Schools and coding clubs already own micro:bit controllers and want something that moves. We are a specialist maker of classroom electronics and sell through dealers. We need a two-wheeled robot buggy kit that a pupil of about ten can build with a screwdriver, without solder or glue, and then program. It should drive, turn on the spot, show coloured lights and draw its path with a felt pen.

It is used indoors on tables, paper and smooth floors. Children will grab it, press on it and hold a wheel while it runs. Cells must be changed without tools, and the controller's USB socket must stay usable in place. Dealers store and ship class sets, so the built buggy must stay small.

Our shop has a small mill, printers, laser cutters, a reflow line and packing benches. We also buy from sheet-metal, moulding, turning, spring, cable and circuit-board suppliers.

| Item | Target or limit |
|---|---|
| Volume | 4,000 a year |
| Size without pen | at most 95 wide, 100 long, 90 mm high |
| Mass with cells, without pen | at most 260 g |
| Supply | 4.5 V from household cells |
| Speed, level, fresh cells | at least 0.2 m/s |
| Running time | a 60-minute lesson, driving half of it |
| Pen | 10 mm barrel, 10 g; tip within 4 mm of the turning centre |
| Hand loads | 50 N forward at the controller's foot; 50 N down inside the frame; 30 N squeeze high on the sides |
| Wheel held at full power | no damage |
| Controller | 51.6 x 42 x 1.6 mm; 4 mm contact holes at 0, ±11.43 and ±21.6 mm from its middle, 7.3 mm above its lower edge |
| USB plug | up to 10.6 x 8.5 mm |
| Our line sensor | two M3 fixings, 14 mm apart |

# The design

**Three signals, two wheels**

The controller's five large holes carry 3 V, ground and only three signals. The coloured lights need one, so each wheel gets one. A plain gearmotor that runs both ways normally wants two signals and a driver. A continuous-rotation micro servo has its driver inside and needs a single pulse line, so I take two servos and one chain of five addressable lights.

The servo gives 0.127 N m at 4.8 V. On three cells I count on 0.119 N m at stall, 0.04 N m steady and 620 deg/s unloaded. With a 67.5 mm tyre, one turn covers 212 mm, so free speed is 620/360 x 212 = 365 mm/s. At the steady torque the speed falls by a third, to about 0.24 m/s. A 40 mm wheel wouldn't work: the upright servo's lower ear reaches about 21.6 mm below the axle.

At 260 g plus the pen, the buggy weighs 2.6 N. A stalled wheel could push 0.119/0.03375 = 3.5 N, more than its tyre can grip, so a blocked buggy spins its wheels. A wheel held by hand, or a buggy pressed down while it drives, puts the full stall torque into the mounting.

**A pen where the buggy turns**

For a clean corner the pen must stand on the axle line, midway between the wheels. The servos therefore lie on either side of it, with 15.6 mm between their cases. From there the widths add up outward: case, collar, spline and wheel end at 42.6 mm from the middle, or 85.2 mm overall.

The boards and cells go ahead of the pen. Laid flat, a 54 mm board starting just ahead of the pen would have its middle about 33 mm ahead of the axle. Standing up and leaning back 8 degrees, with the cells behind it, the stack of about 70 g has its centre nearer 20 mm ahead. That keeps weight off whatever supports the nose, and the display faces the pupil. The cell holder passes the pen with about 1.5 mm to spare at its top.

Three AA cells would add about 35 g and bring the buggy to about 265 g, past the mass limit. They also need at least 43.5 mm side by side, and the walls that carry the servos stand 38 mm apart. I use three AAA cells.

A ball castor could hold up the nose, but it collects fluff and is one more thing to fit. The lower corners of the outer side plates can slide instead. With the chassis level they clear the table by 1.95 mm. The buggy rests 2.8 degrees nose down and can rock to 3.9 degrees nose up.

**Plates that a pupil can put together**

A moulded body would need a large tool and fix every hole for years. Flat 3 mm acrylic needs no tool, packs flat and suits our lasers. Each buggy has eleven laser-cut pieces: six side plates, floor, pen plate, retaining bar and two servo shims. Extruded sheet can be 8 % over its nominal thickness, so slots for it are 3.35 mm wide, and tab slots have relieved corners because acrylic cracks from sharp ones.

Each side has three plates. The inner one carries the servo. The green one fills the side and shows through windows in the white outer one. Floor tabs carry the outer two, and M3 x 12 screws clamp them against nuts in T-slots. I limit these screws to 0.06 N m, about 100 N of pull, since acrylic creeps.

The servo's ears sit in the 5.5 mm gap between the inner and green plates. Two M2 screws at 0.04 N m clamp with about 100 N each. At 14 mm from the middle and a friction of 0.3, they hold 2 x 100 x 0.3 x 0.014 = 0.84 N m, over six times stall. A 1 mm shim under the ears moves the wheel outward; without it the tyre would run less than 1 mm from the side screws' heads.

A squeeze high on the sides would bend the outer plates from the floor up. The pen plate's tabs pass through the inner plates and prop the green ones. This cuts the free height above the support from 53 to 19.5 mm.

**Wheels**

At 8,000 wheels a year, ABS moulding gives the spline socket and a drafted, hollow-backed spoke in one shot. The tyre is a bought 56 x 4.5 mm O-ring, stretched about 5 % into a groove that two mould slides form. The 4.7 mm socket presses onto the servo's 4.8 mm spline, and an M2 screw keeps it there.

**The boards, and getting at the cells**

The servo board is 1.6 mm FR4, 52.5 x 54 mm. Five M3 screws hold the controller and also carry its power and signals into threaded steel bushes. The bushes are 8 mm tall so that the largest USB plug passes about 0.8 mm over the lights; at 6 mm it would hit them. A moulded ABS spacer, 7.8 mm high, covers the live bushes without taking the screws' pull.

Two stalled servos and the lights draw 2 x 0.55 + 0.3 = 1.4 A, and the controller about 0.1 A more, so I fit a 1.5 A resettable fuse, with transistors against reversed cells. These parts are specified but not yet drawn on the board. The servo leads loop behind the pen, leave through holes in the inner plates and run forward to headers on the board's back. No lead crosses a moving joint.

So that the cells can be changed, the board just stands on two toes of the inner plates with its top edge under their hooks, and a T-shaped bar in the floor blocks its foot. The bar clicks into two spring arms cut in the floor and pulls out by hand. The stack then swings forward and drops clear.

The servo board comes from us soldered. The pupil screws the controller to it, trims each servo to standstill, screws it to its inner plate, adds the pen plate and floor, hangs the side plates, fits the wheels, plugs in the leads and closes the stack with the bar. The servos' trimmers face each other in the middle and can't be reached later. I accept that: a drifting servo is corrected in the program or means taking the buggy apart.

**What holds and what I still have to prove**

- Volume: 44,000 laser-cut pieces a year, about 180 per working day. Laser time is to be confirmed.
- Size: met, at 85.2 wide, about 93 long and 77 mm high.
- Mass: met by estimate, at about 230 g; to be weighed.
- Supply: met, three cells in series give 4.5 V.
- Speed: met by calculation, 0.24 m/s even at the steady torque. It falls as the cells run down.
- Running time: missed with all lights at full, and to be tested with them capped. At full the average is near 0.6 A, which is hard on AAA cells: an hour takes 0.6 Ah, and alkaline ones give about 0.5 Ah at that drain. The code that we supply must therefore cap the lights at a third, for 0.6 - 0.2 = 0.4 A, or 0.4 Ah.
- Pen: met. The 10.5 mm holes take the barrel. Lean and play put the tip 2.1 mm off centre at rest and 2.8 mm when rocked back.
- 50 N down inside the frame: to be tested. With the load on the pen plate's narrow waist, its rear strip takes 26 N over 38 mm, or 247 N mm, which gives 16 MPa; all 50 N on that strip would give 32 MPa. That must be checked against the supplier's strength for the tougher sheet. The rest of the path, through the floor, the rear corners and the servos' plastic outputs, still needs a press test.
- 30 N squeeze: met by calculation. 585 N mm above the props gives 6.5 MPa, even if only 30 mm of the two plates' width works. Ahead of the props the plates bend from the floor, with 30 x 53 = 1590 N mm, or 18 MPa. Half of plain acrylic's 70 MPa would cover both.
- 50 N forward: to be tested. The bar sees 18 MPa, but its stem levers on the floor's front lip with 50 x 13/3 = 217 N. In a lip 4.6 mm deep that would mean 50 MPa or more, against about 70 for plain extruded acrylic. A snapped lip could cut a child, so the floor's front edge curves forward and leaves 7.6 mm at the ends of the bar's slot: 50 x (4.6/7.6)² = 18 MPa. The test must also watch the narrow strips of floor between the catches and the front T-slots, which pass on the same pull.
- Held wheel: the mounting is met: even if creep halves the clamping, 0.42 N m is over three times stall. How long the bought servo survives a stall is to be tested. If it fails, each servo needs its own current limit, as the shared fuse lets 0.55 A pass.
- Controller and USB plug: met, with the 0.8 mm named above.
- Line sensor: met, with two 3.4 mm holes 14 mm apart in the floor.
- Tools: a screwdriver with tips for M2 and M3 screws builds it and bare hands change the cells. Holding the servos' M2 nuts and the nuts in T-slots by hand is fiddly and should be tried with pupils. An ordinary screwdriver won't keep them to 0.06 or 0.04 N m, so the kit needs a torque-limited one, or a way of tightening by hand that is proved not to crack the plates.

A fall from a table isn't in the targets. Acrylic is brittle, and I expect the hooks and the front lip to break first. Buggies do drive off tables, and broken edges cut. The nine 3 mm plates are therefore of impact-modified acrylic, which our lasers also cut. They must still survive drops from a table without sharp breaks. The sheet is dearer, softer and weaker than the 70 MPa one above, so the drops, both 50 N loads and the bar's catches must all be tried in it before the buggy is released.

design.py (build123d, millimetres) builds the pieces and their assembly, and ends with product, the parts list, where each made piece names the folder of its shop programs. Its other words: bodies: what moves as one, the first standing still; joins: how the copies of a body hold; joints: a tree, each at 0 in the pose drawn; holds_by: the pair that keeps a setting, or hand, or load; flexible: thin and springy; rolls: how it runs on the floor; cables: drawn only; order: each copy with the way it comes from, and how far; show: about six seconds of the product at work; along: threaded on before the wire is fixed; yearly: how many are made in a year; spec: the ratings, loads, sizes and flows of such a product; turn: leaves its place by turning; drives: what moves each axis; tools: tool points with their payload. Part 1 of 2:

FILE: design.py
"""Two-wheeled micro:bit buggy: laser-cut acrylic chassis, two servos, moulded wheels, servo board with cells."""

import math

from build123d import *


# ---- Sheet and fasteners
SHEET = 3
PLAY = 0.25  # of a tab along its slot
SHEET_PLAY = 0.35  # across a slot: extruded sheet is up to 8 % thick, and the cut strays by 0.1
RELIEF_D = 0.8  # in the corners of slots, against cracks
M3, M3_HOLE = 3, 3.4
PAN_D, PAN_H, PAN_L = 5.6, 2.4, 12  # ISO 7045 M3 x 12
NUT_AF, NUT_H = 5.5, 2.4  # ISO 4032 M3
M2, M2_HOLE = 2, 2.2
EAR_SCREW_D, EAR_SCREW_H, EAR_SCREW_L = 4, 1.6, 10  # ISO 7045 M2 x 10
EAR_NUT_AF, EAR_NUT_H = 4, 1.6  # ISO 4032 M2
T_SLOT_L = 7.5  # from the plate's edge
NUT_WEB = 2.7  # between the floor's edge and a nut

# ---- Across the buggy, from its middle
INNER_X = 19  # inner plates: they guide the cell holder
BAY_X = 27.5  # green plates: half the floor's width
OUTER_X = BAY_X + SHEET

# ---- Side plates, from the axle: y to the rear, z up, the skids level
ARCH_R = 38
EDGE_LEAN = 12  # of the front and the rear edge
TOP_SLOPE = 8
TAIL = 38.5  # from the axle to the rear edge
TAIL_R, SKID_R = 10, 4
SKID_DEPTH, GREEN_DEPTH = 31.8, 27.4
NOTCH_HALF, NOTCH_FLANK = 14, 4  # between the skids
WINDOW_WIDTH, WINDOW_END_R = 3.3, 35.5  # the L-shaped windows end on a circle round the axle
WINDOW_FRONT, WINDOW_BOTTOM, WINDOW_TOP, WINDOW_REAR = 5, 4.5, 4, 4.7  # borders
WINDOW_FRONT_R, WINDOW_REAR_R = (1, 0.6), (5.5, 2.2)  # outer and inner corner
FLOOR_TOP = -17.2
TIE_Y = (-30.7, 30)  # side screws
TIE_Z = FLOOR_TOP - SHEET / 2
SIDE_TAB_Y, SIDE_TAB = (-15, 15), 8  # the floor's tabs through the green and the outer plate

# ---- Inner plates
RIDGE, RIDGE_SLOPE = 40, 11  # top edge: distance from the axle, fall to the rear
HOOK_R, HOOK_LIP, HOOK_DROP, HOOK_PLAY, HOOK_GAP = 4, 3, 0.8, 0.4, 0.4
TOE = 4  # the servo board stands on it; the retaining bar lets its foot swing 0.4
RECESS, RECESS_DEPTH = (22, 42), 4  # along the servo board, for the leads
LEAD_HOLE, LEAD_HOLE_D = (18, 21), 10.6  # a servo plug passes
LEAD_LOBE, LEAD_LOBE_D = 5.2, 5.4
PIVOT, PIVOT_D = (-2.5, 32), 3  # for add-ons
HITCH_Z, HITCH_DEPTH = -2, 6  # notch for the trailer
FOOT_TAB_Y, FOOT_TAB = -19, 6
FOOT_SCREW_Y, FOOT_NUT_WEB, FOOT_SLOT_L = 19, 4.5, 10.5

# ---- Floor, pen plate and retaining bar
FLOOR_FRONT, FLOOR_LIP, FLOOR_REAR = -44.3, 6.6, 39  # the curve leaves 7.6 ahead of the bar slot's ends; 6 behind the rear nuts
PEN_D = 10.5  # a pen of 10 slides in both plates and stands on its tip, on the axle line
SENSOR_Y, SENSOR_PITCH = -10, 14  # the line sensor's two M3 nuts stand between the cell holder and the servos
PEN_PLATE_Z, PEN_PLATE_Y = 13, (-8.3, 34)
PEN_TAB_Y, PEN_TAB = (6, 29), 6  # they pass the inner plates and prop the green ones against a hand's grip
PEN_WAIST_Y, PEN_WAIST_L, PEN_WAIST_X = 18, 12, 10  # the leads rise here
BAR_Y, BAR_H, BAR_R, BAR_STEM = -38.5, 10, 4, 21
STEM_RELIEF_D = 1.5  # undercut at each root of the stem, within the floor's thickness
BARB, BARB_RAMP, BARB_LEAD, BARB_FOOT = 0.4, 0.7, 0.9, 2  # at each end of the stem, under the floor: about 8 N in and out in plain acrylic, less in the softer sheet
CATCH_L, CATCH_ROOT, CATCH_TIP = 20, 3, 2  # two arms cut into the floor spring over the barbs
CATCH_PLAY, CATCH_SLIT, CATCH_END_GAP = 0.05, 1.2, 1.2
LIP_ROOT_R, CATCH_TIP_R = 3, 1.6  # the floor's lip hangs on the slot's front corners; the catches' tips keep clear of them

# ---- Wheel and tyre; z from the hub's end outward
TYRE_D, RIM_D, WHEEL_W = 67.5, 63, 8.5
CORD = TYRE_D - RIM_D
RIM_IN_R, RIM_BACK, TYRE_Z = 26.2, 1.5, 4.9  # the mould parts at the tyre's plane
RIM_ROUND, LIP_ROUND = 2.6, 0.6
GROOVE_FLARE, TYRE_BITE = 0.15, 0.1  # the stretched tyre beds into its groove
SPOKES, SPOKE_FACE, SPOKE_DEPTH, SPOKE_SWEEP = 5, 6.8, 4, -18  # the roots are turned against the tips
SPOKE_ROOT_R, SPOKE_TIP, SPOKE_TIP_R, SPOKE_ROUND = 8.2, 5.8, 28, 0.8
SPOKE_WALL, INSIDE_ROUND = 1.8, 0.5  # the spokes are hollow behind
DRAFT = 1.5
HUB_D, SOCKET_D, HUB_HOLE = 7.5, 4.7, 2.5  # the socket grips the servo's 21-tooth spline of 4.8
DIMPLE_PCD, DIMPLE_D, DIMPLE_DEPTH = 10.4, 2.8, 0.3
SPOKE_ANGLE = -5
HORN_SCREW, HORN_HEAD, HORN_HEAD_H, HORN_L = 2, 3.4, 1.2, 8
HUB_GAP = 0.3  # to the servo's collar

# ---- Micro servo, FS90R size; z = 0 under the ears, the lead leaves at +x
SERVO_L, SERVO_W, SERVO_H, SERVO_AXIS = 23.2, 12.5, 22, 6.1
SERVO_UP = 6.8
SERVO_DOWN = SERVO_H - SERVO_UP
EAR_L, EAR_T, EAR_PITCH, EAR_HOLE = 32.3, 2.5, 28, 2
COLLAR_D, COLLAR_H, LOBE_D, LOBE_AT = 11.6, 4, 5.6, 6.6
SPLINE_D, SPLINE_TEETH, SPLINE_DEPTH, SPLINE_H = 4.8, 21, 0.22, 3
SPLINE_TOP = SERVO_UP + COLLAR_H + SPLINE_H
SERVO_MID = SERVO_AXIS - SERVO_L / 2
SERVO_PLAY, SERVO_ROOM = 0.5, 1  # in the inner plate, which it is screwed to; in the green and the outer plate, which stay clear of it
EAR_Z = [SERVO_MID - EAR_PITCH / 2, SERVO_MID + EAR_PITCH / 2]
LEAD_NOTCH = 4.6  # the ear screws' holes open into the window so wide: the lead passes as a servo goes in
MOUNT_W, MOUNT_L, MOUNT_R = 19, 36, 2  # the seat round a servo, on the inner plate and on its shim
SHIM_T = 1  # under the ears: it sets the wheel clear of the side screws
EAR_NUT_ROOM = (4, 6)  # in the floor
EARS_X = INNER_X + SHEET + SHIM_T
WHEEL_X = EARS_X + SERVO_UP + COLLAR_H + HUB_GAP
SOCKET_DEPTH = SPLINE_H - HUB_GAP
OUTPUT_BUSH, OUTPUT_THREAD = 4, 5.5
SERVO_SEAMS, CASE_SCREW_INSET = (-12.5, -4), 1.5
LEAD_EXIT, CORE_D, CORE_PITCH = 3, 1.1, 1.15

# ---- Board stack; x across, y up from the servo board's lower edge, z forward from its back
BOARD_LEAN = 8
BOARD_BACK, BOARD_FOOT = 24.2, 18.8  # ahead of and below the axle
BOARD_W, BOARD_H, BOARD_R, PCB = 52.5, 54, 3.5, 1.6
BITE_X, BITES, BITE_PITCH, BITE_D = 16, 4, 1.2, 0.6  # where the top edge is broken from its panel
RING_X, RING_Y = (-21.6, -11.43, 0, 11.43, 21.6), 8  # the micro:bit's rings 0, 1, 2, 3V and GND
BUSH_D, BUSH_PILOT, BUSH_PILOT_L, BUSH_HOLE = 5.56, 4.1, 1.5, 4.3  # SMTSO-M3
BUSH_L = 8  # the rings are screwed down on the bushes' tops; a USB micro-B plug of 10.6 x 8.5 passes 0.8 over the pixels
HOLDER_BUSH_L = 4
SPACER_T = BUSH_L - 0.2  # it covers the live bushes and backs the micro:bit, but takes none of the screws' pull
SPACER_L, SPACER_H, SPACER_WALL, SPACER_HOLE, SPACER_NOTCH = 54.2, 11, 1.5, 5.9, (3.4, 2.2)
PIXELS, PIXEL_PITCH, PIXEL_Y, PIXEL, PIXEL_H, PIXEL_LENS = 5, 10.1, 46, 5, 1.6, 4
PIXEL_PADS = (1.65, 2.45)
SWITCH_Y = 52  # the pads of its upper legs stay 0.5 inside the board's edge
SWITCH_L, SWITCH_W, SWITCH_H, SWITCH_TRAVEL = 6.7, 2.7, 1.4, 1.5
SWITCH_PINS, SWITCH_PIN_Y = (-2.25, -0.75, 2.25), -1.9
SWITCH_LEGS = (3.75, 1.1)  # the MSK-12C02's four frame legs
SWITCH_PEG_X, SWITCH_PEG_D, SWITCH_PEG_L, SWITCH_PEG_HOLE = 1.5, 0.75, 0.5, 0.9  # the MSK-12C02's two locating pegs
KNOB_W, KNOB_OUT, KNOB_T = 1.3, 1.6, 0.8
HEADER_X, HEADER_Y = 24.7, 34  # the plugs lie between the inner and the green plate, and pass outside the servo shims
PIN_PITCH, PIN, PIN_OUT, PIN_TAIL, PIN_HOLE = 2.54, 0.64, 6, 3, 1  # 0.1 inch header
PLUG_L, CONTACT, CONTACT_Z = 14, 1.6, (1, 12)
HOLDER_L, HOLDER_W, HOLDER_H, HOLDER_Y, HOLDER_WALL = 51, 37.6, 13, 26, 1.5
CELL_D, CELL_L, CELL_NUB, CELL_NUB_H, CELL_PITCH, CELL_Z = 10.3, 44.3, 3.7, 1.2, 11.8, 6.8  # IEC LR03
STRAP, STRAP_W, STRAP_Z, EYELET_D, EYELET_H = 0.3, 5, 0.5, 4, 0.5
EYELET_SHANK, EYELET_SEAT, EYELET_SEAT_D = 2, 0.8, 8.6
HOLDER_END = HOLDER_L / 2 - HOLDER_WALL
HOLDER_PIN_D = 0.8
HOLDER_PIN_X = (RING_X[3] + RING_X[4]) / 2  # between two rings
HOLDER_PIN_Y = HOLDER_Y - HOLDER_END + HOLDER_PIN_D / 2
HOLDER_SCREW_Y, HOLDER_SCREW_Z, HOLDER_SCREW_L = 33, 2.2, 6  # two DIN 965 M3 x 6 between the cells
HOLDER_SCREWS = [(-CELL_PITCH / 2, HOLDER_SCREW_Y), (CELL_PITCH / 2, HOLDER_SCREW_Y)]
BUSHES = [(x, RING_Y) for x in RING_X] + HOLDER_SCREWS

# ---- micro:bit; y up from its lower edge, z forward from its back
BIT_W, BIT_H, BIT_R, BIT_RING_Y, BIT_RING, BIT_PAD, GOLD = 51.6, 42, 3, 7.3, 4, 5.6, 0.1
FINGER_PITCH, FINGER_W, FINGER_H, FINGER_FOOT, FINGER_REACH = 1.27, 0.9, 5.8, 0.5, 16
MATRIX_Y, MATRIX_PITCH = 20.2, 4
BUTTON_X, BUTTON_Y, BUTTON, BUTTON_H, BUTTON_COVER = 20.1, 21, 6, 3.2, 0.3
PLUNGER_D, PLUNGER_TOP, PLUNGER_TRAVEL = 3.4, 4.5, 0.25
BUTTON_POSTS, BUTTON_FEET = 4.3, 4.5
RESET_AT, JST_X = (-9.8, 39), -19.6
USB_OUT, USB_LEGS, USB_PEGS = 0.8, (3.6, 40.6), (2.5, 37.9)
CHIPS = (((15, 31), 6), ((-13, 26), 5), ((20, 20), 2), ((20, 15), 2))  # processor, USB chip, compass, accelerometer
CSK_D, CSK_RIM, CSK_L = 5.6, 0.3, 8  # DIN 965 M3 x 8
CSK_H = CSK_RIM + (CSK_D - M3) / 2
CSK_PROUD = GOLD + (CSK_D - BIT_RING) / 2 + CSK_RIM

SIDES = (-1, 1)  # the buggy's right, then its left
BASE = (Align.CENTER, Align.CENTER, Align.MIN)
HANG = (Align.CENTER, Align.CENTER, Align.MAX)


def polar(r, angle):
    return r * math.cos(math.radians(angle)), r * math.sin(math.radians(angle))


def meet(a, b):
    """Where two straight edges cross; each is (direction of its normal, distance from the axle)."""
    (ax, ay), (bx, by) = polar(1, a[0]), polar(1, b[0])
    det = ax * by - ay * bx
    return (a[1] * by - b[1] * ay) / det, (ax * b[1] - bx * a[1]) / det


def through(p, q):
    """The edge from p to q, its normal to the right."""
    angle = math.degrees(math.atan2(q[1] - p[1], q[0] - p[0])) - 90
    nx, ny = polar(1, angle)
    return angle, nx * p[0] + ny * p[1]


def inset(edge, by):
    return edge[0], edge[1] - by


def level(z):
    return 270, -z


def on_board(up, forward):
    """The point of a side plate that lies so far up the servo board and so far ahead of its back."""
    return meet((180 - BOARD_LEAN, BOARD_BACK + forward), (90 - BOARD_LEAN, up - BOARD_FOOT))


FRONT_EDGE, TOP_EDGE, REAR_EDGE = (180 - EDGE_LEAN, ARCH_R), (90 - TOP_SLOPE, ARCH_R), (-EDGE_LEAN, TAIL)


def outline(*corners):
    """A polygon from (point, corner radius) pairs."""
    with BuildSketch(mode=Mode.PRIVATE) as shape:
        with BuildLine():
            Polyline(*[point for point, _ in corners], close=True)
        make_face()
        for point, radius in corners:
            if radius:
                fillet(shape.vertices().sort_by_distance((*point, 0))[0], radius)
    face = shape.sketch.face()
    return face if face.normal_at().Z > 0 else -face


def mirrored(corners):
    """The other half of an outline that is symmetric about the y axis."""
    return [((-x, y), radius) for (x, y), radius in reversed(corners)]


def tab_slot(length, width=SHEET):
    """The slot for a tab of that size, with play and relieved corners."""
    with BuildSketch(mode=Mode.PRIVATE) as slot:
        Rectangle(length + PLAY, width + SHEET_PLAY)
        with GridLocations(length + PLAY - RELIEF_D / 2, width + SHEET_PLAY - RELIEF_D / 2, 2, 2):
            Circle(RELIEF_D / 2)
    return slot.sketch


def t_slot(length, web):
    """Takes an M3 screw along +x from a plate's edge, and its nut behind a web."""
    with BuildSketch(mode=Mode.PRIVATE) as slot:
        Rectangle(2 * length, M3 + PLAY)
        with Locations((web + (NUT_H + PLAY) / 2, 0)):
            RectangleRounded(NUT_H + PLAY, NUT_AF + PLAY, 0.2)
    return slot.sketch


def servo_nose():
    """The opening for a servo's collar and the lobe below it."""
    with BuildSketch(mode=Mode.PRIVATE) as opening:
        Circle((COLLAR_D + SERVO_ROOM) / 2)
        with Locations((0, -LOBE_AT)):
            Circle((LOBE_D + SERVO_ROOM) / 2)
    return opening.sketch


def servo_window():
    """The window for the 23.2 x 12.5 servo case about its middle, and the holes for its two M2 ear screws."""
    end = (SERVO_L + SERVO_PLAY) / 2
    with BuildSketch(mode=Mode.PRIVATE) as opening:
        RectangleRounded(SERVO_W + SERVO_PLAY, 2 * end, 0.8)
        with PolarLocations(0, 2):
            Polygon((LEAD_NOTCH / 2, end), (M2_HOLE / 2, EAR_PITCH / 2), (-M2_HOLE / 2, EAR_PITCH / 2), (-LEAD_NOTCH / 2, end), align=None)
        with GridLocations(0, EAR_PITCH, 1, 2):
            Circle(M2_HOLE / 2)
    return opening.sketch


def bar_slot():
    """The slot for the retaining bar's stem, and the slits that free a catch at each end of it."""
    middle, face = BAR_Y - SHEET / 2, BAR_STEM / 2 + CATCH_PLAY
    front, back, root = middle - (SHEET + SHEET_PLAY) / 2, middle + (SHEET + SHEET_PLAY) / 2, middle + CATCH_L
    half = [
        ((face + CATCH_TIP + CATCH_SLIT, front), LIP_ROOT_R), ((face + CATCH_ROOT + CATCH_SLIT, root), 0.5), ((face + CATCH_ROOT, root), 0.5),
        ((face + CATCH_TIP, front + CATCH_END_GAP), CATCH_TIP_R), ((face, front + CATCH_END_GAP), 0.3),
        ((face, root), 0.5), ((face - CATCH_SLIT, root), 0.5), ((face - CATCH_SLIT, back), 0.3),
    ]
    return outline(*half, *mirrored(half))


def window(a, b, radii):
    """An L-shaped window along the edges a and b, ending on the circle round the axle."""
    with BuildSketch(mode=Mode.PRIVATE) as opening:
        for by, radius, mode in ((0, radii[0], Mode.ADD), (WINDOW_WIDTH, radii[1], Mode.SUBTRACT)):
            p, q = inset(a, by), inset(b, by)
            add(outline((meet(p, q), radius), (polar(p[1], p[0]), 0), ((0, 0), 0), (polar(q[1], q[0]), 0)), mode=mode)
        Circle(WINDOW_END_R, mode=Mode.SUBTRACT)
    return opening.sketch


def arch(depth):
    """The corners that the outer and the green plate share, from the rear foot over the top to the front foot."""
    foot = level(-depth)
    return [(meet(foot, REAR_EDGE), SKID_R), (meet(REAR_EDGE, TOP_EDGE), TAIL_R), (meet(TOP_EDGE, FRONT_EDGE), ARCH_R), (meet(FRONT_EDGE, foot), SKID_R)]


def make_outer_plate():
    notch = [((-NOTCH_HALF - NOTCH_FLANK, -SKID_DEPTH), 2), ((-NOTCH_HALF, -GREEN_DEPTH), 2), ((NOTCH_HALF, -GREEN_DEPTH), 2), ((NOTCH_HALF + NOTCH_FLANK, -SKID_DEPTH), 2)]
    with BuildPart() as plate:
        with BuildSketch():
            add(outline(*arch(SKID_DEPTH), *notch))
            add(window(inset(FRONT_EDGE, WINDOW_FRONT), level(WINDOW_BOTTOM - SKID_DEPTH), WINDOW_FRONT_R), mode=Mode.SUBTRACT)
            add(window(inset(REAR_EDGE, WINDOW_REAR), inset(TOP_EDGE, WINDOW_TOP), WINDOW_REAR_R), mode=Mode.SUBTRACT)
            add(servo_nose(), mode=Mode.SUBTRACT)
            with Locations(*[(y, TIE_Z) for y in TIE_Y]):
                Circle(M3_HOLE / 2, mode=Mode.SUBTRACT)
            with Locations(*[(y, TIE_Z) for y in SIDE_TAB_Y]):
                add(tab_slot(SIDE_TAB), mode=Mode.SUBTRACT)
        extrude(amount=SHEET)
    return plate.part


def make_green_plate():
    with BuildPart() as plate:
        with BuildSketch():
            add(outline(*arch(GREEN_DEPTH)))
            with Locations((0, SERVO_MID)):  # window for the 23.2 x 12.5 servo case
                RectangleRounded(SERVO_W + SERVO_ROOM, SERVO_L + SERVO_ROOM, 1, mode=Mode.SUBTRACT)
            with Locations(*[(y, TIE_Z) for y in TIE_Y]):
                Circle(M3_HOLE / 2, mode=Mode.SUBTRACT)
            with Locations(*[(y, TIE_Z) for y in SIDE_TAB_Y]):
                add(tab_slot(SIDE_TAB), mode=Mode.SUBTRACT)
        extrude(amount=SHEET)
    return plate.part


def make_inner_plate():
    ridge, foot = (90 - RIDGE_SLOPE, RIDGE), level(FLOOR_TOP)
    lip, nose = PCB + HOOK_PLAY, PCB + HOOK_PLAY + HOOK_LIP
    toe = on_board(0, TOE)
    corners = [
        (meet(foot, REAR_EDGE), 1), (meet(REAR_EDGE, ridge), TAIL_R),
        (meet(ridge, (180 - BOARD_LEAN, BOARD_BACK + nose)), HOOK_R),
        (on_board(BOARD_H - HOOK_DROP, nose), 0.3), (on_board(BOARD_H - HOOK_DROP, lip), 0),  # hook over the servo board
        (on_board(BOARD_H + HOOK_GAP, lip), 0), (on_board(BOARD_H + HOOK_GAP, 0), 0),
        (on_board(RECESS[1], 0), 0.5), (on_board(RECESS[1], -RECESS_DEPTH), 1), (on_board(RECESS[0], -RECESS_DEPTH), 1), (on_board(RECESS[0], 0), 0.5),
        (on_board(0, 0), 0), (toe, 0.5), ((toe[0], FLOOR_TOP), 0),
    ]
    with BuildPart() as plate:
        with BuildSketch():
            add(outline(*corners))
            with Locations((FOOT_TAB_Y, FLOOR_TOP)):
                RectangleRounded(FOOT_TAB, 2 * SHEET, 0.5)
            with Locations((0, SERVO_MID)):  # the servo's seat; its lower end is a tab through the floor
                RectangleRounded(MOUNT_W, MOUNT_L, MOUNT_R)
                add(servo_window(), mode=Mode.SUBTRACT)
            with Locations((FOOT_SCREW_Y, FLOOR_TOP)):
                add(t_slot(FOOT_SLOT_L, FOOT_NUT_WEB), rotation=90, mode=Mode.SUBTRACT)
            with Locations(*[(y, PEN_PLATE_Z + SHEET / 2) for y in PEN_TAB_Y]):
                add(tab_slot(PEN_TAB), mode=Mode.SUBTRACT)
            with Locations(meet(level(HITCH_Z), REAR_EDGE)):
                RectangleRounded(2 * HITCH_DEPTH, SHEET + SHEET_PLAY, 0.4, mode=Mode.SUBTRACT)
            with Locations(LEAD_HOLE):
                Circle(LEAD_HOLE_D / 2, mode=Mode.SUBTRACT)
                with Locations((0, LEAD_LOBE)):
                    Circle(LEAD_LOBE_D / 2, mode=Mode.SUBTRACT)
            with Locations(PIVOT):
                Circle(PIVOT_D / 2, mode=Mode.SUBTRACT)
        extrude(amount=SHEET)
    return plate.part


def make_servo_shim():
    with BuildPart() as shim:
        with BuildSketch():
            RectangleRounded(MOUNT_W, MOUNT_L, MOUNT_R)
            add(servo_window(), mode=Mode.SUBTRACT)
        extrude(amount=SHIM_T)
    return shim.part


def make_floor_plate():
    with BuildPart() as plate:
        with BuildSketch() as floor:
            with BuildLine():
                Polyline((-BAY_X, FLOOR_FRONT), (-BAY_X, FLOOR_REAR), (BAY_X, FLOOR_REAR), (BAY_X, FLOOR_FRONT))
                ThreePointArc((BAY_X, FLOOR_FRONT), (0, FLOOR_FRONT - FLOOR_LIP), (-BAY_X, FLOOR_FRONT))
            make_face()
            fillet(floor.vertices().group_by(Axis.Y)[-1], 2)
            with Locations(*[(0, y) for y in SIDE_TAB_Y]):
                RectangleRounded(2 * (OUTER_X + SHEET), SIDE_TAB, 0.5)
            add(bar_slot(), mode=Mode.SUBTRACT)
            Circle(PEN_D / 2, mode=Mode.SUBTRACT)
            for side in SIDES:
                with Locations((side * SENSOR_PITCH / 2, SENSOR_Y)):
                    Circle(M3_HOLE / 2, mode=Mode.SUBTRACT)
                with Locations(*[(side * BAY_X, y) for y in TIE_Y]):
                    add(t_slot(T_SLOT_L, NUT_WEB), rotation=90 + 90 * side, mode=Mode.SUBTRACT)
                with Locations((side * (INNER_X + SHEET / 2), FOOT_TAB_Y)):
                    add(tab_slot(FOOT_TAB), rotation=90, mode=Mode.SUBTRACT)
                with Locations((side * (INNER_X + SHEET / 2), FOOT_SCREW_Y)):
                    Circle(M3_HOLE / 2, mode=Mode.SUBTRACT)
                with Locations((side * BAY_X, 0)):  # takes the servo's seat and its lower ear
                    add(tab_slot(MOUNT_W, 2 * (BAY_X - INNER_X)), rotation=90, mode=Mode.SUBTRACT)
                with Locations((side * INNER_X, 0)):
                    RectangleRounded(2 * EAR_NUT_ROOM[0], EAR_NUT_ROOM[1], 1.5, mode=Mode.SUBTRACT)
        extrude(amount=SHEET)
    return plate.part


def make_pen_plate():
    with BuildPart() as plate:
        with BuildSketch():
            with Locations((0, sum(PEN_PLATE_Y) / 2)):
                RectangleRounded(2 * INNER_X, PEN_PLATE_Y[1] - PEN_PLATE_Y[0], 1)
            with Locations(*[(0, y) for y in PEN_TAB_Y]):
                RectangleRounded(2 * BAY_X, PEN_TAB, 0.5)
            with Locations((-INNER_X, PEN_WAIST_Y), (INNER_X, PEN_WAIST_Y)):
                RectangleRounded(2 * (INNER_X - PEN_WAIST_X), PEN_WAIST_L, 3, mode=Mode.SUBTRACT)
            Circle(PEN_D / 2, mode=Mode.SUBTRACT)
        extrude(amount=SHEET)
    return plate.part


def make_retaining_bar():
    end, stem = BAY_X - PLAY, BAR_STEM / 2
    crest, foot = -SHEET - BARB_RAMP, -SHEET - BARB_RAMP - BARB_LEAD
    half = [
        ((stem - BARB_FOOT - BARB_RAMP - BARB_LEAD, -SHEET), 1), ((stem - BARB_FOOT, foot), 0.5),
        ((stem - 2 * CATCH_PLAY, foot), 0.3), ((stem + BARB, crest), 0), ((stem, -SHEET), 0),  # barb
        ((stem, 0), 0), ((end, 0), 0), ((end, BAR_H), BAR_R),
    ]
    with BuildPart() as bar:
        with BuildSketch():
            add(outline(*half, *mirrored(half)))
            with Locations(*[(side * stem, -STEM_RELIEF_D / 2) for side in SIDES]):
                Circle(STEM_RELIEF_D / 2, mode=Mode.SUBTRACT)
        extrude(amount=SHEET)
    return bar.part


def spacer_block(wall=0):
    """The spacer's outside, or the room within a wall of it."""
    with BuildSketch(mode=Mode.PRIVATE) as rim:
        RectangleRounded(SPACER_L - 2 * wall, SPACER_H - 2 * wall, BOARD_R - wall)
    return drafted(rim.sketch.face(), 0, SPACER_T - wall, INSIDE_ROUND + SPACER_WALL - wall)


def make_board_spacer():
    with BuildPart() as spacer:  # open toward the servo board, over the bushes' solder
        add(spacer_block())
        add(spacer_block(SPACER_WALL), mode=Mode.SUBTRACT)
        with Locations(*[(x, 0) for x in RING_X]):
            Cylinder(SPACER_HOLE / 2, SPACER_T, align=BASE, mode=Mode.SUBTRACT)
        with Locations(*[(side * HOLDER_PIN_X, HOLDER_PIN_Y - RING_Y) for side in SIDES]):  # room for the holder's solder joints
            Box(SPACER_NOTCH[0], 3 * SPACER_WALL, SPACER_NOTCH[1], align=BASE, mode=Mode.SUBTRACT)
    return spacer.part


def serration(d):
    """The 21 teeth of a micro servo's spline."""
    return outline(*[(polar(d / 2 - SPLINE_DEPTH * (k % 2), 180 * k / SPLINE_TEETH), 0) for k in range(2 * SPLINE_TEETH)])


def star(wall=0):
    """The five swept spokes at the parting, less a wall all round."""
    pitch = 360 / SPOKES
    behind, ahead = (polar(SPOKE_ROOT_R, SPOKE_SWEEP + side * pitch / 2) for side in SIDES)
    flanks = [inset(through(p, q), wall) for p, q in ((behind, (SPOKE_TIP_R, -SPOKE_TIP / 2)), ((SPOKE_TIP_R, SPOKE_TIP / 2), ahead))]
    tip, end = ((0, RIM_IN_R - 0.5), SPOKE_ROUND) if wall else ((0, SPOKE_TIP_R), 0)
    edges = [(angle + k * pitch, distance) for k in range(SPOKES) for angle, distance in (flanks[0], tip, flanks[1])]
    return outline(*[(meet(a, b), radius) for a, b, radius in zip(edges, edges[1:] + edges[:1], (end, end, SPOKE_ROUND) * SPOKES)])


def drafted(face, z, amount, edge=0):
    """A face at height z drawn out by amount, with the mould's draft and a rounded far edge."""
    start = Plane((0, 0, z), x_dir=(1, 0, 0), z_dir=(0, 0, math.copysign(1, amount)))
    with BuildPart(mode=Mode.PRIVATE) as solid:
        with BuildSketch(Plane.XY.offset(z)):
            add(face)
        extrude(amount=amount)
        draft(solid.faces().filter_by(Plane.XY, reverse=True), start, DRAFT)
        if edge:
            fillet(solid.faces().sort_by(Axis(start.origin, start.z_dir))[-1].edges(), edge)
    return solid.part


def make_wheel():
    slope, rim_r, back = math.tan(math.radians(DRAFT)), RIM_D / 2, SPOKE_FACE - SPOKE_DEPTH
    with BuildPart() as wheel:
        # spokes, drafted both ways from the parting, and hollow behind
        add(drafted(star(), TYRE_Z, SPOKE_FACE - TYRE_Z, SPOKE_ROUND))
        add(drafted(star(), TYRE_Z, back - TYRE_Z))
        add(drafted(star(SPOKE_WALL), back, TYRE_Z - back, INSIDE_ROUND), mode=Mode.SUBTRACT)
        # rim, with the tyre's groove
        with BuildSketch(Plane.XZ):
            add(outline(((RIM_IN_R, TYRE_Z), 0), ((RIM_IN_R + slope * (TYRE_Z - RIM_BACK), RIM_BACK), LIP_ROUND), ((rim_r, RIM_BACK), 0.3),
                        ((rim_r, WHEEL_W), LIP_ROUND), ((RIM_IN_R + slope * (WHEEL_W - TYRE_Z), WHEEL_W), RIM_ROUND)))
            with Locations((rim_r + GROOVE_FLARE, TYRE_Z)):
                Circle(CORD / 2 + GROOVE_FLARE - TYRE_BITE, mode=Mode.SUBTRACT)
        revolve(axis=Axis.Z)
        # hub, socket and screw hole
        Cone(HUB_D / 2, HUB_D / 2 + slope * (SPOKE_FACE - 1), SPOKE_FACE - 1, align=BASE)
        fillet(wheel.edges(Select.NEW).filter_by(GeomType.CIRCLE).filter_by_position(Axis.Z, TYRE_Z - 0.1, TYRE_Z + 0.1), INSIDE_ROUND)
        with BuildSketch():
            add(serration(SOCKET_D))
        extrude(amount=SOCKET_DEPTH, mode=Mode.SUBTRACT)
        Cone(SPLINE_D / 2 + 0.3, SPLINE_D / 2 - 0.4, 0.7, align=BASE, mode=Mode.SUBTRACT)  # lead-in
        Cylinder(HUB_HOLE / 2, WHEEL_W, align=BASE, mode=Mode.SUBTRACT)
        with Locations((0, 0, SPOKE_FACE + 0.1)):
            with PolarLocations(DIMPLE_PCD / 2, SPOKES, SPOKE_SWEEP):
                Torus(DIMPLE_D / 2 - DIMPLE_DEPTH - 0.1, DIMPLE_DEPTH + 0.1, mode=Mode.SUBTRACT)
    return wheel.part


def make_tyre():
    with BuildPart() as tyre:  # as stretched on the rim
        Torus(RIM_D / 2, CORD / 2)
    return tyre.part


def make_servo():
    with BuildPart() as case:
        with BuildSketch(Plane.XY.offset(-SERVO_DOWN)):
            with Locations((SERVO_MID, 0)):
                RectangleRounded(SERVO_L, SERVO_W, 0.8)
        extrude(amount=SERVO_H)
        for z in SERVO_SEAMS:  # seams of bottom cap, body and gear cover
            with BuildSketch(Plane.XY.offset(z)):
                with Locations((SERVO_MID, 0)):
                    Rectangle(SERVO_L + 1, SERVO_W + 1)
                    RectangleRounded(SERVO_L - 0.4, SERVO_W - 0.4, 0.6, mode=Mode.SUBTRACT)
            extrude(amount=0.2, mode=Mode.SUBTRACT)
        with BuildSketch():
            with Locations((SERVO_MID, 0)):
                RectangleRounded(EAR_L, SERVO_W, 0.8)
                with GridLocations(EAR_PITCH, 0, 2, 1):
                    Circle(EAR_HOLE / 2, mode=Mode.SUBTRACT)
                with GridLocations(EAR_L, 0, 2, 1):
                    Rectangle(EAR_L - EAR_PITCH, 1.1, mode=Mode.SUBTRACT)
        extrude(amount=EAR_T)
        with BuildSketch(Plane.XY.offset(SERVO_UP)):
            Circle(COLLAR_D / 2)
            with Locations((-LOBE_AT, 0)):
                Circle(LOBE_D / 2)
        extrude(amount=COLLAR_H)
        with Locations((0, 0, SERVO_UP + COLLAR_H)):
            Cylinder(SPLINE_D / 2 + 0.04, OUTPUT_BUSH, align=HANG, mode=Mode.SUBTRACT)  # plain bush
        with Locations((SERVO_AXIS, 0, LEAD_EXIT - SERVO_DOWN)):
            Box(2, 3 * CORE_PITCH + 0.5, CORE_D + 0.5, mode=Mode.SUBTRACT)  # the lead leaves here
        with Locations((SERVO_MID, 0, -SERVO_DOWN)):  # four case screws
            with GridLocations(SERVO_L - 2 * CASE_SCREW_INSET, SERVO_W - 2 * CASE_SCREW_INSET, 2, 2):
                Cylinder(1, 0.5, align=BASE, mode=Mode.SUBTRACT)
                Box(1.4, 0.3, 0.9, align=BASE, mode=Mode.SUBTRACT)
                Box(0.3, 1.4, 0.9, align=BASE, mode=Mode.SUBTRACT)
        with Locations((0, 0, -SERVO_DOWN)):  # trimmer for the standstill
            Cylinder(2, 1, align=BASE, mode=Mode.SUBTRACT)
            Box(2.6, 0.6, 1.7, align=BASE, mode=Mode.SUBTRACT)
            Box(0.6, 2.6, 1.7, align=BASE, mode=Mode.SUBTRACT)
    return case.part


def make_servo_output():
    with BuildPart() as output:
        with Locations((0, 0, SERVO_UP + COLLAR_H)):
            Cylinder(SPLINE_D / 2, OUTPUT_BUSH, align=HANG)
        with BuildSketch(Plane.XY.offset(SERVO_UP + COLLAR_H)):
            add(serration(SPLINE_D))
        extrude(amount=SPLINE_H)
        with BuildSketch(Plane.XZ):  # lead-in
            Polygon((SPLINE_D / 2 - 0.3, SPLINE_TOP), (SPLINE_D / 2 + 0.1, SPLINE_TOP - 0.4), (SPLINE_D / 2 + 0.1, SPLINE_TOP), align=None)
        revolve(axis=Axis.Z, mode=Mode.SUBTRACT)
        with Locations((0, 0, SPLINE_TOP)):
            Hole(HORN_SCREW / 2, OUTPUT_THREAD)
    return output.part


def make_servo_plug():
    with BuildPart() as plug:  # three-way socket, 0.1 inch pitch
        Box(PIN_PITCH, 3 * PIN_PITCH + 0.3, PLUG_L, align=BASE)
        chamfer(plug.edges().filter_by(Axis.Z).group_by(Axis.X)[-1], 0.4)  # turned round it does no harm: the supply is the middle way
        with GridLocations(0, PIN_PITCH, 1, 3):
            Box(PIN_HOLE, PIN_HOLE, PLUG_L, align=BASE, mode=Mode.SUBTRACT)
            with Locations((0, 0, CONTACT_Z[0])):
                Box(CONTACT, CONTACT, PLUG_L, align=BASE, mode=Mode.SUBTRACT)
            with Locations((-PIN_PITCH / 2, 0, PLUG_L / 2)):  # window of the contact's barb
                Box(1.2, 1.2, 2.5, mode=Mode.SUBTRACT)
    return plug.part


def make_plug_contact():
    with BuildPart() as contact:
        with Locations((0, 0, CONTACT_Z[0])):
            Box(CONTACT, CONTACT, CONTACT_Z[1] - CONTACT_Z[0], align=BASE)
        Box(PIN - 0.04, PIN + 0.1, PIN_OUT + 1, align=BASE, mode=Mode.SUBTRACT)  # pinches its pin
    return contact.part


def cross_recess(span, depth):
    """A cross recess below z = 0, with the four ticks of a Pozidriv."""
    with BuildPart(mode=Mode.PRIVATE) as recess:
        Box(span, span / 4.5, depth, align=HANG)
        Box(span / 4.5, span, depth, align=HANG)
        Cone(span / 6, span / 2 - 0.01, depth, align=HANG, mode=Mode.INTERSECT)
        for angle in (-45, 45):
            Box(0.85 * span, span / 16, depth / 6, rotation=(0, 0, angle), align=HANG)
    return recess.part


def pan_screw(d, length, head, high):
    with BuildPart() as screw:
        with BuildSketch(Plane.XZ):
            with BuildLine():
                Polyline((head / 2, 0.42 * high), (head / 2, 0), (d / 2, 0), (d / 2, 0.12 * d - length), (0.38 * d, -length), (0, -length), (0, high), (0.25 * head, high))
                RadiusArc((0.25 * head, high), (head / 2, 0.42 * high), 0.32 * head)
            make_face()
        revolve(axis=Axis.Z)
        with Locations((0, 0, high)):
            add(cross_recess(0.56 * head, 0.7 * high), mode=Mode.SUBTRACT)
    return screw.part


def make_chassis_screw():
    return pan_screw(M3, PAN_L, PAN_D, PAN_H)


def make_servo_screw():
    return pan_screw(M2, EAR_SCREW_L, EAR_SCREW_D, EAR_SCREW_H)


def make_wheel_screw():
    return pan_screw(HORN_SCREW, HORN_L, HORN_HEAD, HORN_HEAD_H)


def countersunk_screw(length):
    with BuildPart() as screw:
        with BuildSketch(Plane.XZ):
            add(outline(((0, 0), 0), ((CSK_D / 2, 0), 0), ((CSK_D / 2, -CSK_RIM), 0), ((M3 / 2, -CSK_H), 0),
                        ((M3 / 2, 0.3 - length), 0), ((M3 / 2 - 0.3, -length), 0), ((0, -length), 0)))
        revolve(axis=Axis.Z)
        add(cross_recess(3.2, 1.7), mode=Mode.SUBTRACT)
    return screw.part


def make_board_screw():
    return countersunk_screw(CSK_L)


def make_holder_screw():
    return countersunk_screw(HOLDER_SCREW_L)


def hexagon_nut(d, flats, high):
    with BuildPart() as nut:
        with BuildSketch():
            RegularPolygon(flats / 2, 6, major_radius=False)
            Circle(d / 2, mode=Mode.SUBTRACT)
        extrude(amount=high)
        with BuildSketch(Plane.XZ):
            Polygon((0, 0), (flats / 2, 0), (flats / 2 + 0.6, 0.35), (flats / 2 + 0.6, high - 0.35), (flats / 2, high), (0, high), align=None)
        revolve(axis=Axis.Z, mode=Mode.INTERSECT)
    return nut.part


def make_nut():
    return hexagon_nut(M3, NUT_AF, NUT_H)


def make_servo_nut():
    return hexagon_nut(M2, EAR_NUT_AF, EAR_NUT_H)


BITES_X = [side * BITE_X + (k - (BITES - 1) / 2) * BITE_PITCH for side in SIDES for k in range(BITES)]
PIXEL_X = [(k - (PIXELS - 1) / 2) * PIXEL_PITCH for k in range(PIXELS)]


def make_servo_board():
    with BuildPart() as board:
        with BuildSketch():
            with Locations((0, BOARD_H / 2)):
                RectangleRounded(BOARD_W, BOARD_H, BOARD_R)
            with Locations(*BUSHES):
                Circle(BUSH_HOLE / 2, mode=Mode.SUBTRACT)
            with Locations((-HEADER_X, HEADER_Y), (HEADER_X, HEADER_Y)):
                with GridLocations(0, PIN_PITCH, 1, 3):
                    Circle(PIN_HOLE / 2, mode=Mode.SUBTRACT)
            with Locations((-HOLDER_PIN_X, HOLDER_PIN_Y), (HOLDER_PIN_X, HOLDER_PIN_Y)):
                Circle(PIN_HOLE / 2, mode=Mode.SUBTRACT)
            with Locations(*[(side * SWITCH_PEG_X, SWITCH_Y) for side in SIDES]):
                Circle(SWITCH_PEG_HOLE / 2, mode=Mode.SUBTRACT)
            with Locations(*[(x, BOARD_H) for x in BITES_X]):
                Circle(BITE_D / 2, mode=Mode.SUBTRACT)
        extrude(amount=PCB)
    return board.part


def solder_bush(length):
    with BuildPart() as bush:
        Cylinder(BUSH_D / 2, length, align=BASE)
        Cylinder(BUSH_PILOT / 2, BUSH_PILOT_L, align=HANG)
        chamfer(bush.edges().filter_by(GeomType.CIRCLE).sort_by(Axis.Z)[-1], 0.3)
        Hole(M3 / 2)
    return bush.part


def make_threaded_bush():
    return solder_bush(BUSH_L)


def make_holder_bush():
    return solder_bush(HOLDER_BUSH_L)


def make_pixel():
    with BuildPart() as pixel:  # 5050 package
        Box(PIXEL, PIXEL, PIXEL_H, align=BASE)
        chamfer(pixel.edges().filter_by(Axis.Z).group_by(Axis.X)[-1].sort_by(Axis.Y)[-1], 0.6)  # marks the ground pin
        with GridLocations(2 * PIXEL_PADS[0], 2 * PIXEL_PADS[1], 2, 2):
            Box(0.9, 0.9, 0.5, align=BASE)
        with Locations((0, 0, PIXEL_H)):
            Hole(PIXEL_LENS / 2, 0.6)
    return pixel.part


def make_pixel_lens():
    with BuildPart() as lens:
        with Locations((0, 0, PIXEL_H)):
            Cylinder(PIXEL_LENS / 2, 0.6, align=HANG)
    return lens.part


def make_power_switch():
    with BuildPart() as switch:
        Box(SWITCH_L, SWITCH_W, SWITCH_H, align=BASE)
        with GridLocations(2 * SWITCH_LEGS[0] - 0.2, 2 * SWITCH_LEGS[1], 2, 2):
            Box(0.9, 0.5, 0.4, align=BASE)
        with Locations(*[(x, SWITCH_PIN_Y + 0.15) for x in SWITCH_PINS]):
            Box(0.4, 1.1, 0.3, align=BASE)
        with GridLocations(2 * SWITCH_PEG_X, 0, 2, 1):
            Cylinder(SWITCH_PEG_D / 2, SWITCH_PEG_L, align=HANG)
        with Locations((0, SWITCH_W / 2, SWITCH_H / 2)):
            Box(KNOB_W + SWITCH_TRAVEL, 3, KNOB_T + 0.1, mode=Mode.SUBTRACT)
    return switch.part


def make_power_slider():
    with BuildPart() as slider:
        with Locations((SWITCH_TRAVEL / 2, SWITCH_W / 2 - 1.5, SWITCH_H / 2)):
            Box(KNOB_W, KNOB_OUT + 1.5, KNOB_T, align=(Align.CENTER, Align.MIN, Align.CENTER))
    return slider.part


def make_header_pin():
    with BuildPart() as pin:
        with Locations((0, 0, -PIN_TAIL)):
            Box(PIN, PIN, PIN_TAIL + PIN_PITCH + PIN_OUT, align=BASE)
        chamfer(pin.faces().sort_by(Axis.Z)[-1].edges(), 0.15)
    return pin.part


def make_header():
    with BuildPart() as bar:
        Box(PIN_PITCH, 3 * PIN_PITCH, PIN_PITCH, align=BASE)
        chamfer(bar.edges().filter_by(Axis.Z), 0.4)
        with GridLocations(0, PIN_PITCH, 1, 3):
            Box(PIN, PIN, PIN_PITCH, align=BASE, mode=Mode.SUBTRACT)
    return bar.part


# Each cell: its x in the holder, and the way that its plus pole points along y. Two links put them in series.
CELLS = [(-CELL_PITCH, -1), (0, 1), (CELL_PITCH, -1)]
LINKS = [(-CELL_PITCH / 2, 1), (CELL_PITCH / 2, -1)]
CELL_PLUS = HOLDER_END - STRAP - EYELET_H


def holder_end(x, way):
    """On a cell's axis, at the inside of an end wall; z points into the holder."""
    return Location((x, way * HOLDER_END, CELL_Z), (90 * way, 0, 0))


def make_holder_link():
    with BuildPart() as link:
        with BuildSketch():
            SlotCenterToCenter(CELL_PITCH, STRAP_W)
            with GridLocations(CELL_PITCH, 0, 2, 1):
                Circle(EYELET_SHANK / 2, mode=Mode.SUBTRACT)
        extrude(amount=STRAP)
    return link.part


def holder_terminal(x, way):
    """From a cell's pole down the end wall, along the tray's floor if need be, to a solder pin at the lower end."""
    pin_x, pin_y, wall_y = math.copysign(HOLDER_PIN_X, x), HOLDER_PIN_Y - HOLDER_Y, way * (HOLDER_END - STRAP / 2)
    with BuildPart(mode=Mode.PRIVATE) as terminal:
        with Locations((x, wall_y, STRAP_Z)):
            Box(HOLDER_PIN_D, STRAP, CELL_Z - STRAP_Z, align=BASE)
        with Locations(holder_end(x, way)):
            Cylinder(STRAP_W / 2, STRAP, align=BASE)
            Cylinder(EYELET_SHANK / 2, STRAP, align=BASE, mode=Mode.SUBTRACT)
        with Locations((x, (wall_y + pin_y) / 2, STRAP_Z)):
            Box(HOLDER_PIN_D, abs(wall_y - pin_y) + STRAP, STRAP, align=BASE)
        with Locations(((x + pin_x) / 2, pin_y, STRAP_Z)):
            Box(abs(pin_x - x) + HOLDER_PIN_D, HOLDER_PIN_D, STRAP, align=BASE)
        with Locations((pin_x, pin_y, -PIN_TAIL)):
            Cylinder(HOLDER_PIN_D / 2 - 0.02, PIN_TAIL + STRAP_Z + STRAP, align=BASE)
    return terminal.part


def make_plus_terminal():
    return holder_terminal(-CELL_PITCH, -1)


def make_minus_terminal():
    return holder_terminal(CELL_PITCH, 1)


def make_cell_holder():
    with BuildPart() as tray:
        Box(HOLDER_W, HOLDER_L, HOLDER_H, align=BASE)
        fillet(tray.edges().filter_by(Axis.Y).group_by(Axis.Z)[-1], 5.5)
        with Locations(*[(x, 0, CELL_Z) for x, _ in CELLS]):
            Cylinder(CELL_D / 2 + 0.15, 2 * HOLDER_END, rotation=(90, 0, 0), mode=Mode.SUBTRACT)
            Box(CELL_D + 0.3, 2 * HOLDER_END, HOLDER_H, align=BASE, mode=Mode.SUBTRACT)
        with Locations((0, 0, HOLDER_H)):  # room for fingers
            Box(HOLDER_W + 1, HOLDER_L / 2, HOLDER_H, mode=Mode.SUBTRACT)
        with Locations(*[holder_end(x, way) for x, _ in CELLS for way in (-1, 1)]):
            Cylinder(EYELET_SHANK / 2, 2 * HOLDER_WALL, mode=Mode.SUBTRACT)
            with Locations((0, 0, EYELET_SEAT - HOLDER_WALL)):
                Cylinder(EYELET_SEAT_D / 2, HOLDER_WALL, align=HANG, mode=Mode.SUBTRACT)
        with Locations(*[holder_end(*link) for link in LINKS]):
            Box(CELL_PITCH, STRAP_W, STRAP, align=BASE, mode=Mode.SUBTRACT)
        with Locations(*[(x, y - HOLDER_Y, HOLDER_SCREW_Z - CSK_RIM + 0.2) for x, y in HOLDER_SCREWS]):
            CounterSinkHole(M3_HOLE / 2, CSK_D / 2 + 0.2, counter_sink_angle=90)
            Cylinder(CSK_D / 2 + 0.2, HOLDER_H, align=BASE, mode=Mode.SUBTRACT)
        add([make_plus_terminal(), make_minus_terminal()], mode=Mode.SUBTRACT)
    return tray.part


def make_holder_spring():
    wire = 0.5
    fitted = 2 * HOLDER_END - 2 * STRAP - EYELET_H - CELL_L + 0.2  # it presses on the cell, and is 7 long when free
    coil = Helix(pitch=(fitted - wire) / 3, height=fitted - wire, radius=2.7, center=(0, 0, STRAP + wire / 2), cone_angle=-15)
    with BuildPart() as spring:
        with BuildSketch(Plane(coil @ 0, z_dir=coil % 0)):
            Circle(wire / 2)
        sweep(path=coil, is_frenet=True)
    return spring.part


def make_holder_eyelet():
    with BuildPart() as eyelet:
        with Locations((0, 0, STRAP)):
            Cylinder(EYELET_D / 2, EYELET_H, align=BASE)
            Cylinder(EYELET_SHANK / 2, STRAP + HOLDER_WALL - EYELET_SEAT + EYELET_H, align=HANG)
        with Locations((0, 0, EYELET_SEAT - HOLDER_WALL)):
            with PolarLocations(1.5, 6):  # its split end, rolled over
                Box(1.8, 1.2, EYELET_H, align=HANG)
        Cylinder(0.6, HOLDER_WALL, align=HANG, mode=Mode.SUBTRACT)
    return eyelet.part


def make_cell():
    with BuildPart() as cell:
        Cylinder(CELL_D / 2, CELL_L - CELL_NUB_H, align=BASE)
        chamfer(cell.edges().filter_by(GeomType.CIRCLE), 0.4)
        Cylinder(CELL_NUB / 2, CELL_L, align=BASE)
    return cell.part

def make_microbit():
    with BuildPart() as board:
        with BuildSketch():
            with Locations((0, BIT_H / 2)):
                RectangleRounded(BIT_W, BIT_H, BIT_R)
            with Locations(*[(x, BIT_RING_Y) for x in RING_X]):
                Circle(BIT_RING / 2 + GOLD, mode=Mode.SUBTRACT)
            with Locations(*[(side * USB_LEGS[0], USB_LEGS[1]) for side in SIDES]):
                SlotOverall(1.7, 1, rotation=90, mode=Mode.SUBTRACT)
            with Locations(*[(side * USB_PEGS[0], USB_PEGS[1]) for side in SIDES]):
                Circle(0.5, mode=Mode.SUBTRACT)
        extrude(amount=PCB)
        for at, size in CHIPS:
            with Locations(at):
                Box(size, size, 0.9, align=HANG)
    return board.part


def make_ring_pad():
    with BuildPart() as pad:
        with BuildSketch(Plane.XY.offset(PCB)):
            Circle(BIT_PAD / 2)
            Rectangle(BIT_RING, BIT_RING_Y - FINGER_FOOT, align=(Align.CENTER, Align.MAX))
        extrude(amount=GOLD)
        Cylinder(BIT_RING / 2 + GOLD, PCB, align=BASE)
        Hole(BIT_RING / 2)
    return pad.part


def make_edge_fingers():
    places = [k * FINGER_PITCH for k in range(-FINGER_REACH, FINGER_REACH + 1)]
    with BuildPart() as fingers:
        with Locations(*[(x, FINGER_FOOT, PCB) for x in places if min(abs(x - ring) for ring in RING_X) > (BIT_PAD + FINGER_W) / 2]):
            Box(FINGER_W, FINGER_H, GOLD, align=(Align.CENTER, Align.MIN, Align.MIN))
    return fingers.part


def make_matrix_leds():
    with BuildPart() as leds:
        with Locations((0, MATRIX_Y, PCB)):
            with GridLocations(MATRIX_PITCH, MATRIX_PITCH, 5, 5):
                Box(0.9, 2.1, 0.3, align=BASE)
                Box(0.9, 1.2, 0.7, align=BASE)
    return leds.part


def make_button():
    with BuildPart() as body:
        Box(BUTTON, BUTTON, BUTTON_H, align=BASE)
        fillet(body.edges().filter_by(Axis.Z), 0.3)
        with GridLocations(BUTTON_POSTS, BUTTON_POSTS, 2, 2):  # posts, staked over the cover
            Cylinder(0.6, BUTTON_H + BUTTON_COVER + 0.35, align=BASE)
        with Locations((0, 0, BUTTON_H)):
            Hole(PLUNGER_D / 2 + 0.05, 1 + PLUNGER_TRAVEL)
    return body.part


def make_button_cover():
    with BuildPart() as cover:
        with BuildSketch(Plane.XY.offset(BUTTON_H)):
            RectangleRounded(BUTTON, BUTTON, 0.3)
            Circle(PLUNGER_D / 2 + 0.05, mode=Mode.SUBTRACT)
            with GridLocations(BUTTON_POSTS, BUTTON_POSTS, 2, 2):
                Circle(0.6, mode=Mode.SUBTRACT)
        extrude(amount=BUTTON_COVER)
        with GridLocations(BUTTON_FEET, BUTTON + 1, 2, 2):  # solder feet
            Box(0.8, 1, 0.6, align=BASE)
    return cover.part


def make_button_plunger():
    with BuildPart() as plunger:
        with Locations((0, 0, PLUNGER_TOP)):
            Cylinder(PLUNGER_D / 2, PLUNGER_TOP - BUTTON_H + 1, align=HANG)
        fillet(plunger.edges().sort_by(Axis.Z)[-1], 0.3)
    return plunger.part


def make_reset_button():
    with BuildPart() as button:
        with Locations(RESET_AT):
            Box(BUTTON, BUTTON, 3.5, align=HANG)
            Cylinder(PLUNGER_D / 2, 4.3, align=HANG)
    return button.part


def make_usb_socket():
    with BuildPart() as socket:  # USB micro-B
        with BuildSketch(Plane.XZ.offset(-BIT_H - USB_OUT)):
            add(outline(((-3.75, -2.6), 0.5), ((3.75, -2.6), 0.5), ((3.75, -1.1), 0.3), ((2.8, 0), 0.3), ((-2.8, 0), 0.3), ((-3.75, -1.1), 0.3)))
        extrude(amount=5.6)
        with BuildSketch(Plane.XZ.offset(-BIT_H - USB_OUT)):
            add(outline(((-3.45, -2.3), 0.3), ((3.45, -2.3), 0.3), ((3.45, -1.2), 0), ((2.65, -0.35), 0), ((-2.65, -0.35), 0), ((-3.45, -1.2), 0)))
            with Locations((0, -1.65)):
                Rectangle(5, 0.6, mode=Mode.SUBTRACT)
        extrude(amount=4, mode=Mode.SUBTRACT)
        with BuildSketch(Plane.XY.offset(-1.2)):  # its legs, soldered through the board
            with Locations(*[(side * USB_LEGS[0], USB_LEGS[1]) for side in SIDES]):
                SlotOverall(1.7, 1, rotation=90)
        extrude(amount=1.2 + PCB + GOLD)
        with Locations(*[(side * USB_PEGS[0], USB_PEGS[1], -0.3) for side in SIDES]):
            Cylinder(0.5, 0.3 + PCB, align=BASE)
    return socket.part


def make_battery_socket():
    with BuildPart() as socket:  # JST PH, two poles
        with Locations((JST_X, BIT_H, 0)):
            Box(7.9, 7.6, 5.5, align=(Align.CENTER, Align.MAX, Align.MAX))
        with Locations((JST_X, BIT_H, -2.75)):
            Box(5.9, 10, 3.9, mode=Mode.SUBTRACT)
        with Locations((JST_X - 1, BIT_H - 3.5, -2.2), (JST_X + 1, BIT_H - 3.5, -2.2)):
            Box(0.5, 4, 0.5)
    return socket.part


# ---- Places. The cells lie ahead of the axle, so the chassis rests on its front skids.
AXLE_Z = TYRE_D / 2
SKID = meet(inset(FRONT_EDGE, SKID_R), level(SKID_R - SKID_DEPTH))
PITCH = math.degrees(math.asin((AXLE_Z - SKID_R) / math.hypot(*SKID)) - math.atan2(-SKID[1], -SKID[0]))
CHASSIS = Location((0, 0, AXLE_Z), (PITCH, 0, 0))
STACK = CHASSIS * Location((0, *on_board(0, 0)), (90 - BOARD_LEAN, 0, 0))
BIT = STACK * Location((0, RING_Y - BIT_RING_Y, PCB + BUSH_L))
HOLDER = STACK * Location((0, HOLDER_Y, 0), (0, 180, 0))


def side_plate(side, x, thickness=SHEET):
    return CHASSIS * Location(Plane((x if side > 0 else -x - thickness, 0, 0), x_dir=(0, 1, 0), z_dir=(1, 0, 0)))


def outward(side, x, y=0, z=0, angle=90):
    """z points out of the buggy's side; x lies at that angle from the rear toward the top."""
    return CHASSIS * Location(Plane((side * x, y, z), x_dir=(0, *polar(1, angle)), z_dir=(side, 0, 0)))


def header(side):
    return STACK * Location((side * HEADER_X, HEADER_Y, 0), (0, 180, 0))


def button(side):
    return BIT * Location((side * BUTTON_X, BUTTON_Y, PCB))


def spot(frame, *point):
    return [round(v, 3) for v in (frame * Location(point)).position]


def way(frame, *direction):
    return [round(v, 5) for v in ((frame * Location(direction)).position - frame.position).normalized()]


def lead_core(side, k):
    """One core of a servo lead: out of the case, a loop of slack under the pen plate, out through the inner plate, over the prop to its plug."""
    x = EARS_X - SERVO_DOWN + LEAD_EXIT
    route = [  # point, heading, across the three cores
        ((x, 0, SERVO_AXIS - 1), (0, 0, 1), (0, 1, 0)),
        ((x - 0.5, 5.4, 10.6), (-0.25, 1, 0), (0, 0, -1)),
        ((x - 2.5, 13.5, 10.5), (-0.2, 1, -0.05), (0.7, 0.1, -0.7)),
        ((x - 3.5, 22, 9.5), (0, 1, -0.15), (1, 0, 0)),
        ((x - 3, 31.5, -1.5), (0, 0, -1), (1, 0, 0)),
        ((x, 21.5, -12), (0.1, -1, 0), (1, 0, 0)),
        ((x + 1, 11.5, -2), (0.1, 0, 1), (1, 0, 0)),
        ((x + 2.5, PEN_WAIST_Y - 1, PEN_PLATE_Z), (0, 0.3, 1), (1, 0, 0)),
        ((INNER_X + 0.5, LEAD_HOLE[0] + 0.5, LEAD_HOLE[1] - 1.7), (1, 0, 0), (0, 0, -1)),
        ((HEADER_X, LEAD_HOLE[0] - 4.5, LEAD_HOLE[1] - 2.2), (0, -1, -0.05), (0, 0, -1)),
        ((HEADER_X, PEN_TAB_Y[0] - PEN_TAB / 2, PEN_PLATE_Z + SHEET + 2 * CORE_PITCH), (0, -1, -0.1), (0, 0, -1)),
    ]
    points = [["chassis", spot(CHASSIS, side * (p[0] + k * CORE_PITCH * a[0]), p[1] + k * CORE_PITCH * a[1], p[2] + k * CORE_PITCH * a[2]), way(CHASSIS, side * h[0], h[1], h[2])] for p, h, a in route]
    return points + [["chassis", spot(header(side), 0, -k * PIN_PITCH, PIN_PITCH + z), way(header(side), 0, 0, -1)] for z in (PLUG_L + 1, CONTACT_Z[1])]


if __name__ == "__main__":
    outer, green, inner, wheel, tyre = make_outer_plate(), make_green_plate(), make_inner_plate(), make_wheel(), make_tyre()
    servo, output, plug, contact, bar, pin = make_servo(), make_servo_output(), make_servo_plug(), make_plug_contact(), make_header(), make_header_pin()
    screw, nut, wheel_screw, board_screw, bush = make_chassis_screw(), make_nut(), make_wheel_screw(), make_board_screw(), make_threaded_bush()
    pixel, lens, cell, spring, eyelet = make_pixel(), make_pixel_lens(), make_cell(), make_holder_spring(), make_holder_eyelet()
    key, cover, plunger, ring, link = make_button(), make_button_cover(), make_button_plunger(), make_ring_pad(), make_holder_link()
    shim, servo_screw, servo_nut = make_servo_shim(), make_servo_screw(), make_servo_nut()
    holder_screw, holder_bush, foot_x = make_holder_screw(), make_holder_bush(), INNER_X + SHEET / 2
    assembly = Compound(children=[
        CHASSIS * Location((0, 0, FLOOR_TOP - SHEET)) * make_floor_plate(),  # Floor plate-1
        *[side_plate(s, INNER_X) * inner for s in SIDES],  # Inner plate
        *[side_plate(s, BAY_X) * green for s in SIDES],  # Green plate
        *[side_plate(s, OUTER_X) * outer for s in SIDES],  # Outer plate
        CHASSIS * Location((0, 0, PEN_PLATE_Z)) * make_pen_plate(),  # Pen plate-1
        CHASSIS * Location((0, BAR_Y, FLOOR_TOP), (90, 0, 0)) * make_retaining_bar(),  # Retaining bar-1
        *[outward(s, OUTER_X + SHEET, y, TIE_Z) * screw for s in SIDES for y in TIE_Y],  # Chassis screw
        *[CHASSIS * Location((s * foot_x, FOOT_SCREW_Y, FLOOR_TOP - SHEET), (180, 0, 0)) * screw for s in SIDES],  # Chassis screw
        *[outward(s, BAY_X - NUT_WEB - NUT_H, y, TIE_Z) * nut for s in SIDES for y in TIE_Y],  # Nut
        *[CHASSIS * Location((s * foot_x, FOOT_SCREW_Y, FLOOR_TOP + FOOT_NUT_WEB)) * nut for s in SIDES],  # Nut
        *[outward(s, EARS_X) * servo for s in SIDES],  # Servo
        *[side_plate(s, INNER_X + SHEET, SHIM_T) * Location((0, SERVO_MID, 0)) * shim for s in SIDES],  # Servo shim
        *[outward(s, EARS_X + EAR_T, 0, z) * servo_screw for s in SIDES for z in EAR_Z],  # Servo screw
        *[outward(s, INNER_X - EAR_NUT_H, 0, z, angle=0) * servo_nut for s in SIDES for z in EAR_Z],  # Servo nut
        *[outward(s, EARS_X, angle=SPOKE_ANGLE) * output for s in SIDES],  # Servo output
        *[outward(s, WHEEL_X, angle=SPOKE_ANGLE) * wheel for s in SIDES],  # Wheel
        *[outward(s, WHEEL_X + TYRE_Z) * tyre for s in SIDES],  # Tyre
        *[outward(s, WHEEL_X + SPOKE_FACE, angle=45) * wheel_screw for s in SIDES],  # Wheel screw
        STACK * make_servo_board(),  # Servo board-1
        *[STACK * Location((x, RING_Y, PCB)) * bush for x in RING_X],  # Threaded bush
        *[STACK * Location((x, y, PCB)) * holder_bush for x, y in HOLDER_SCREWS],  # Holder bush
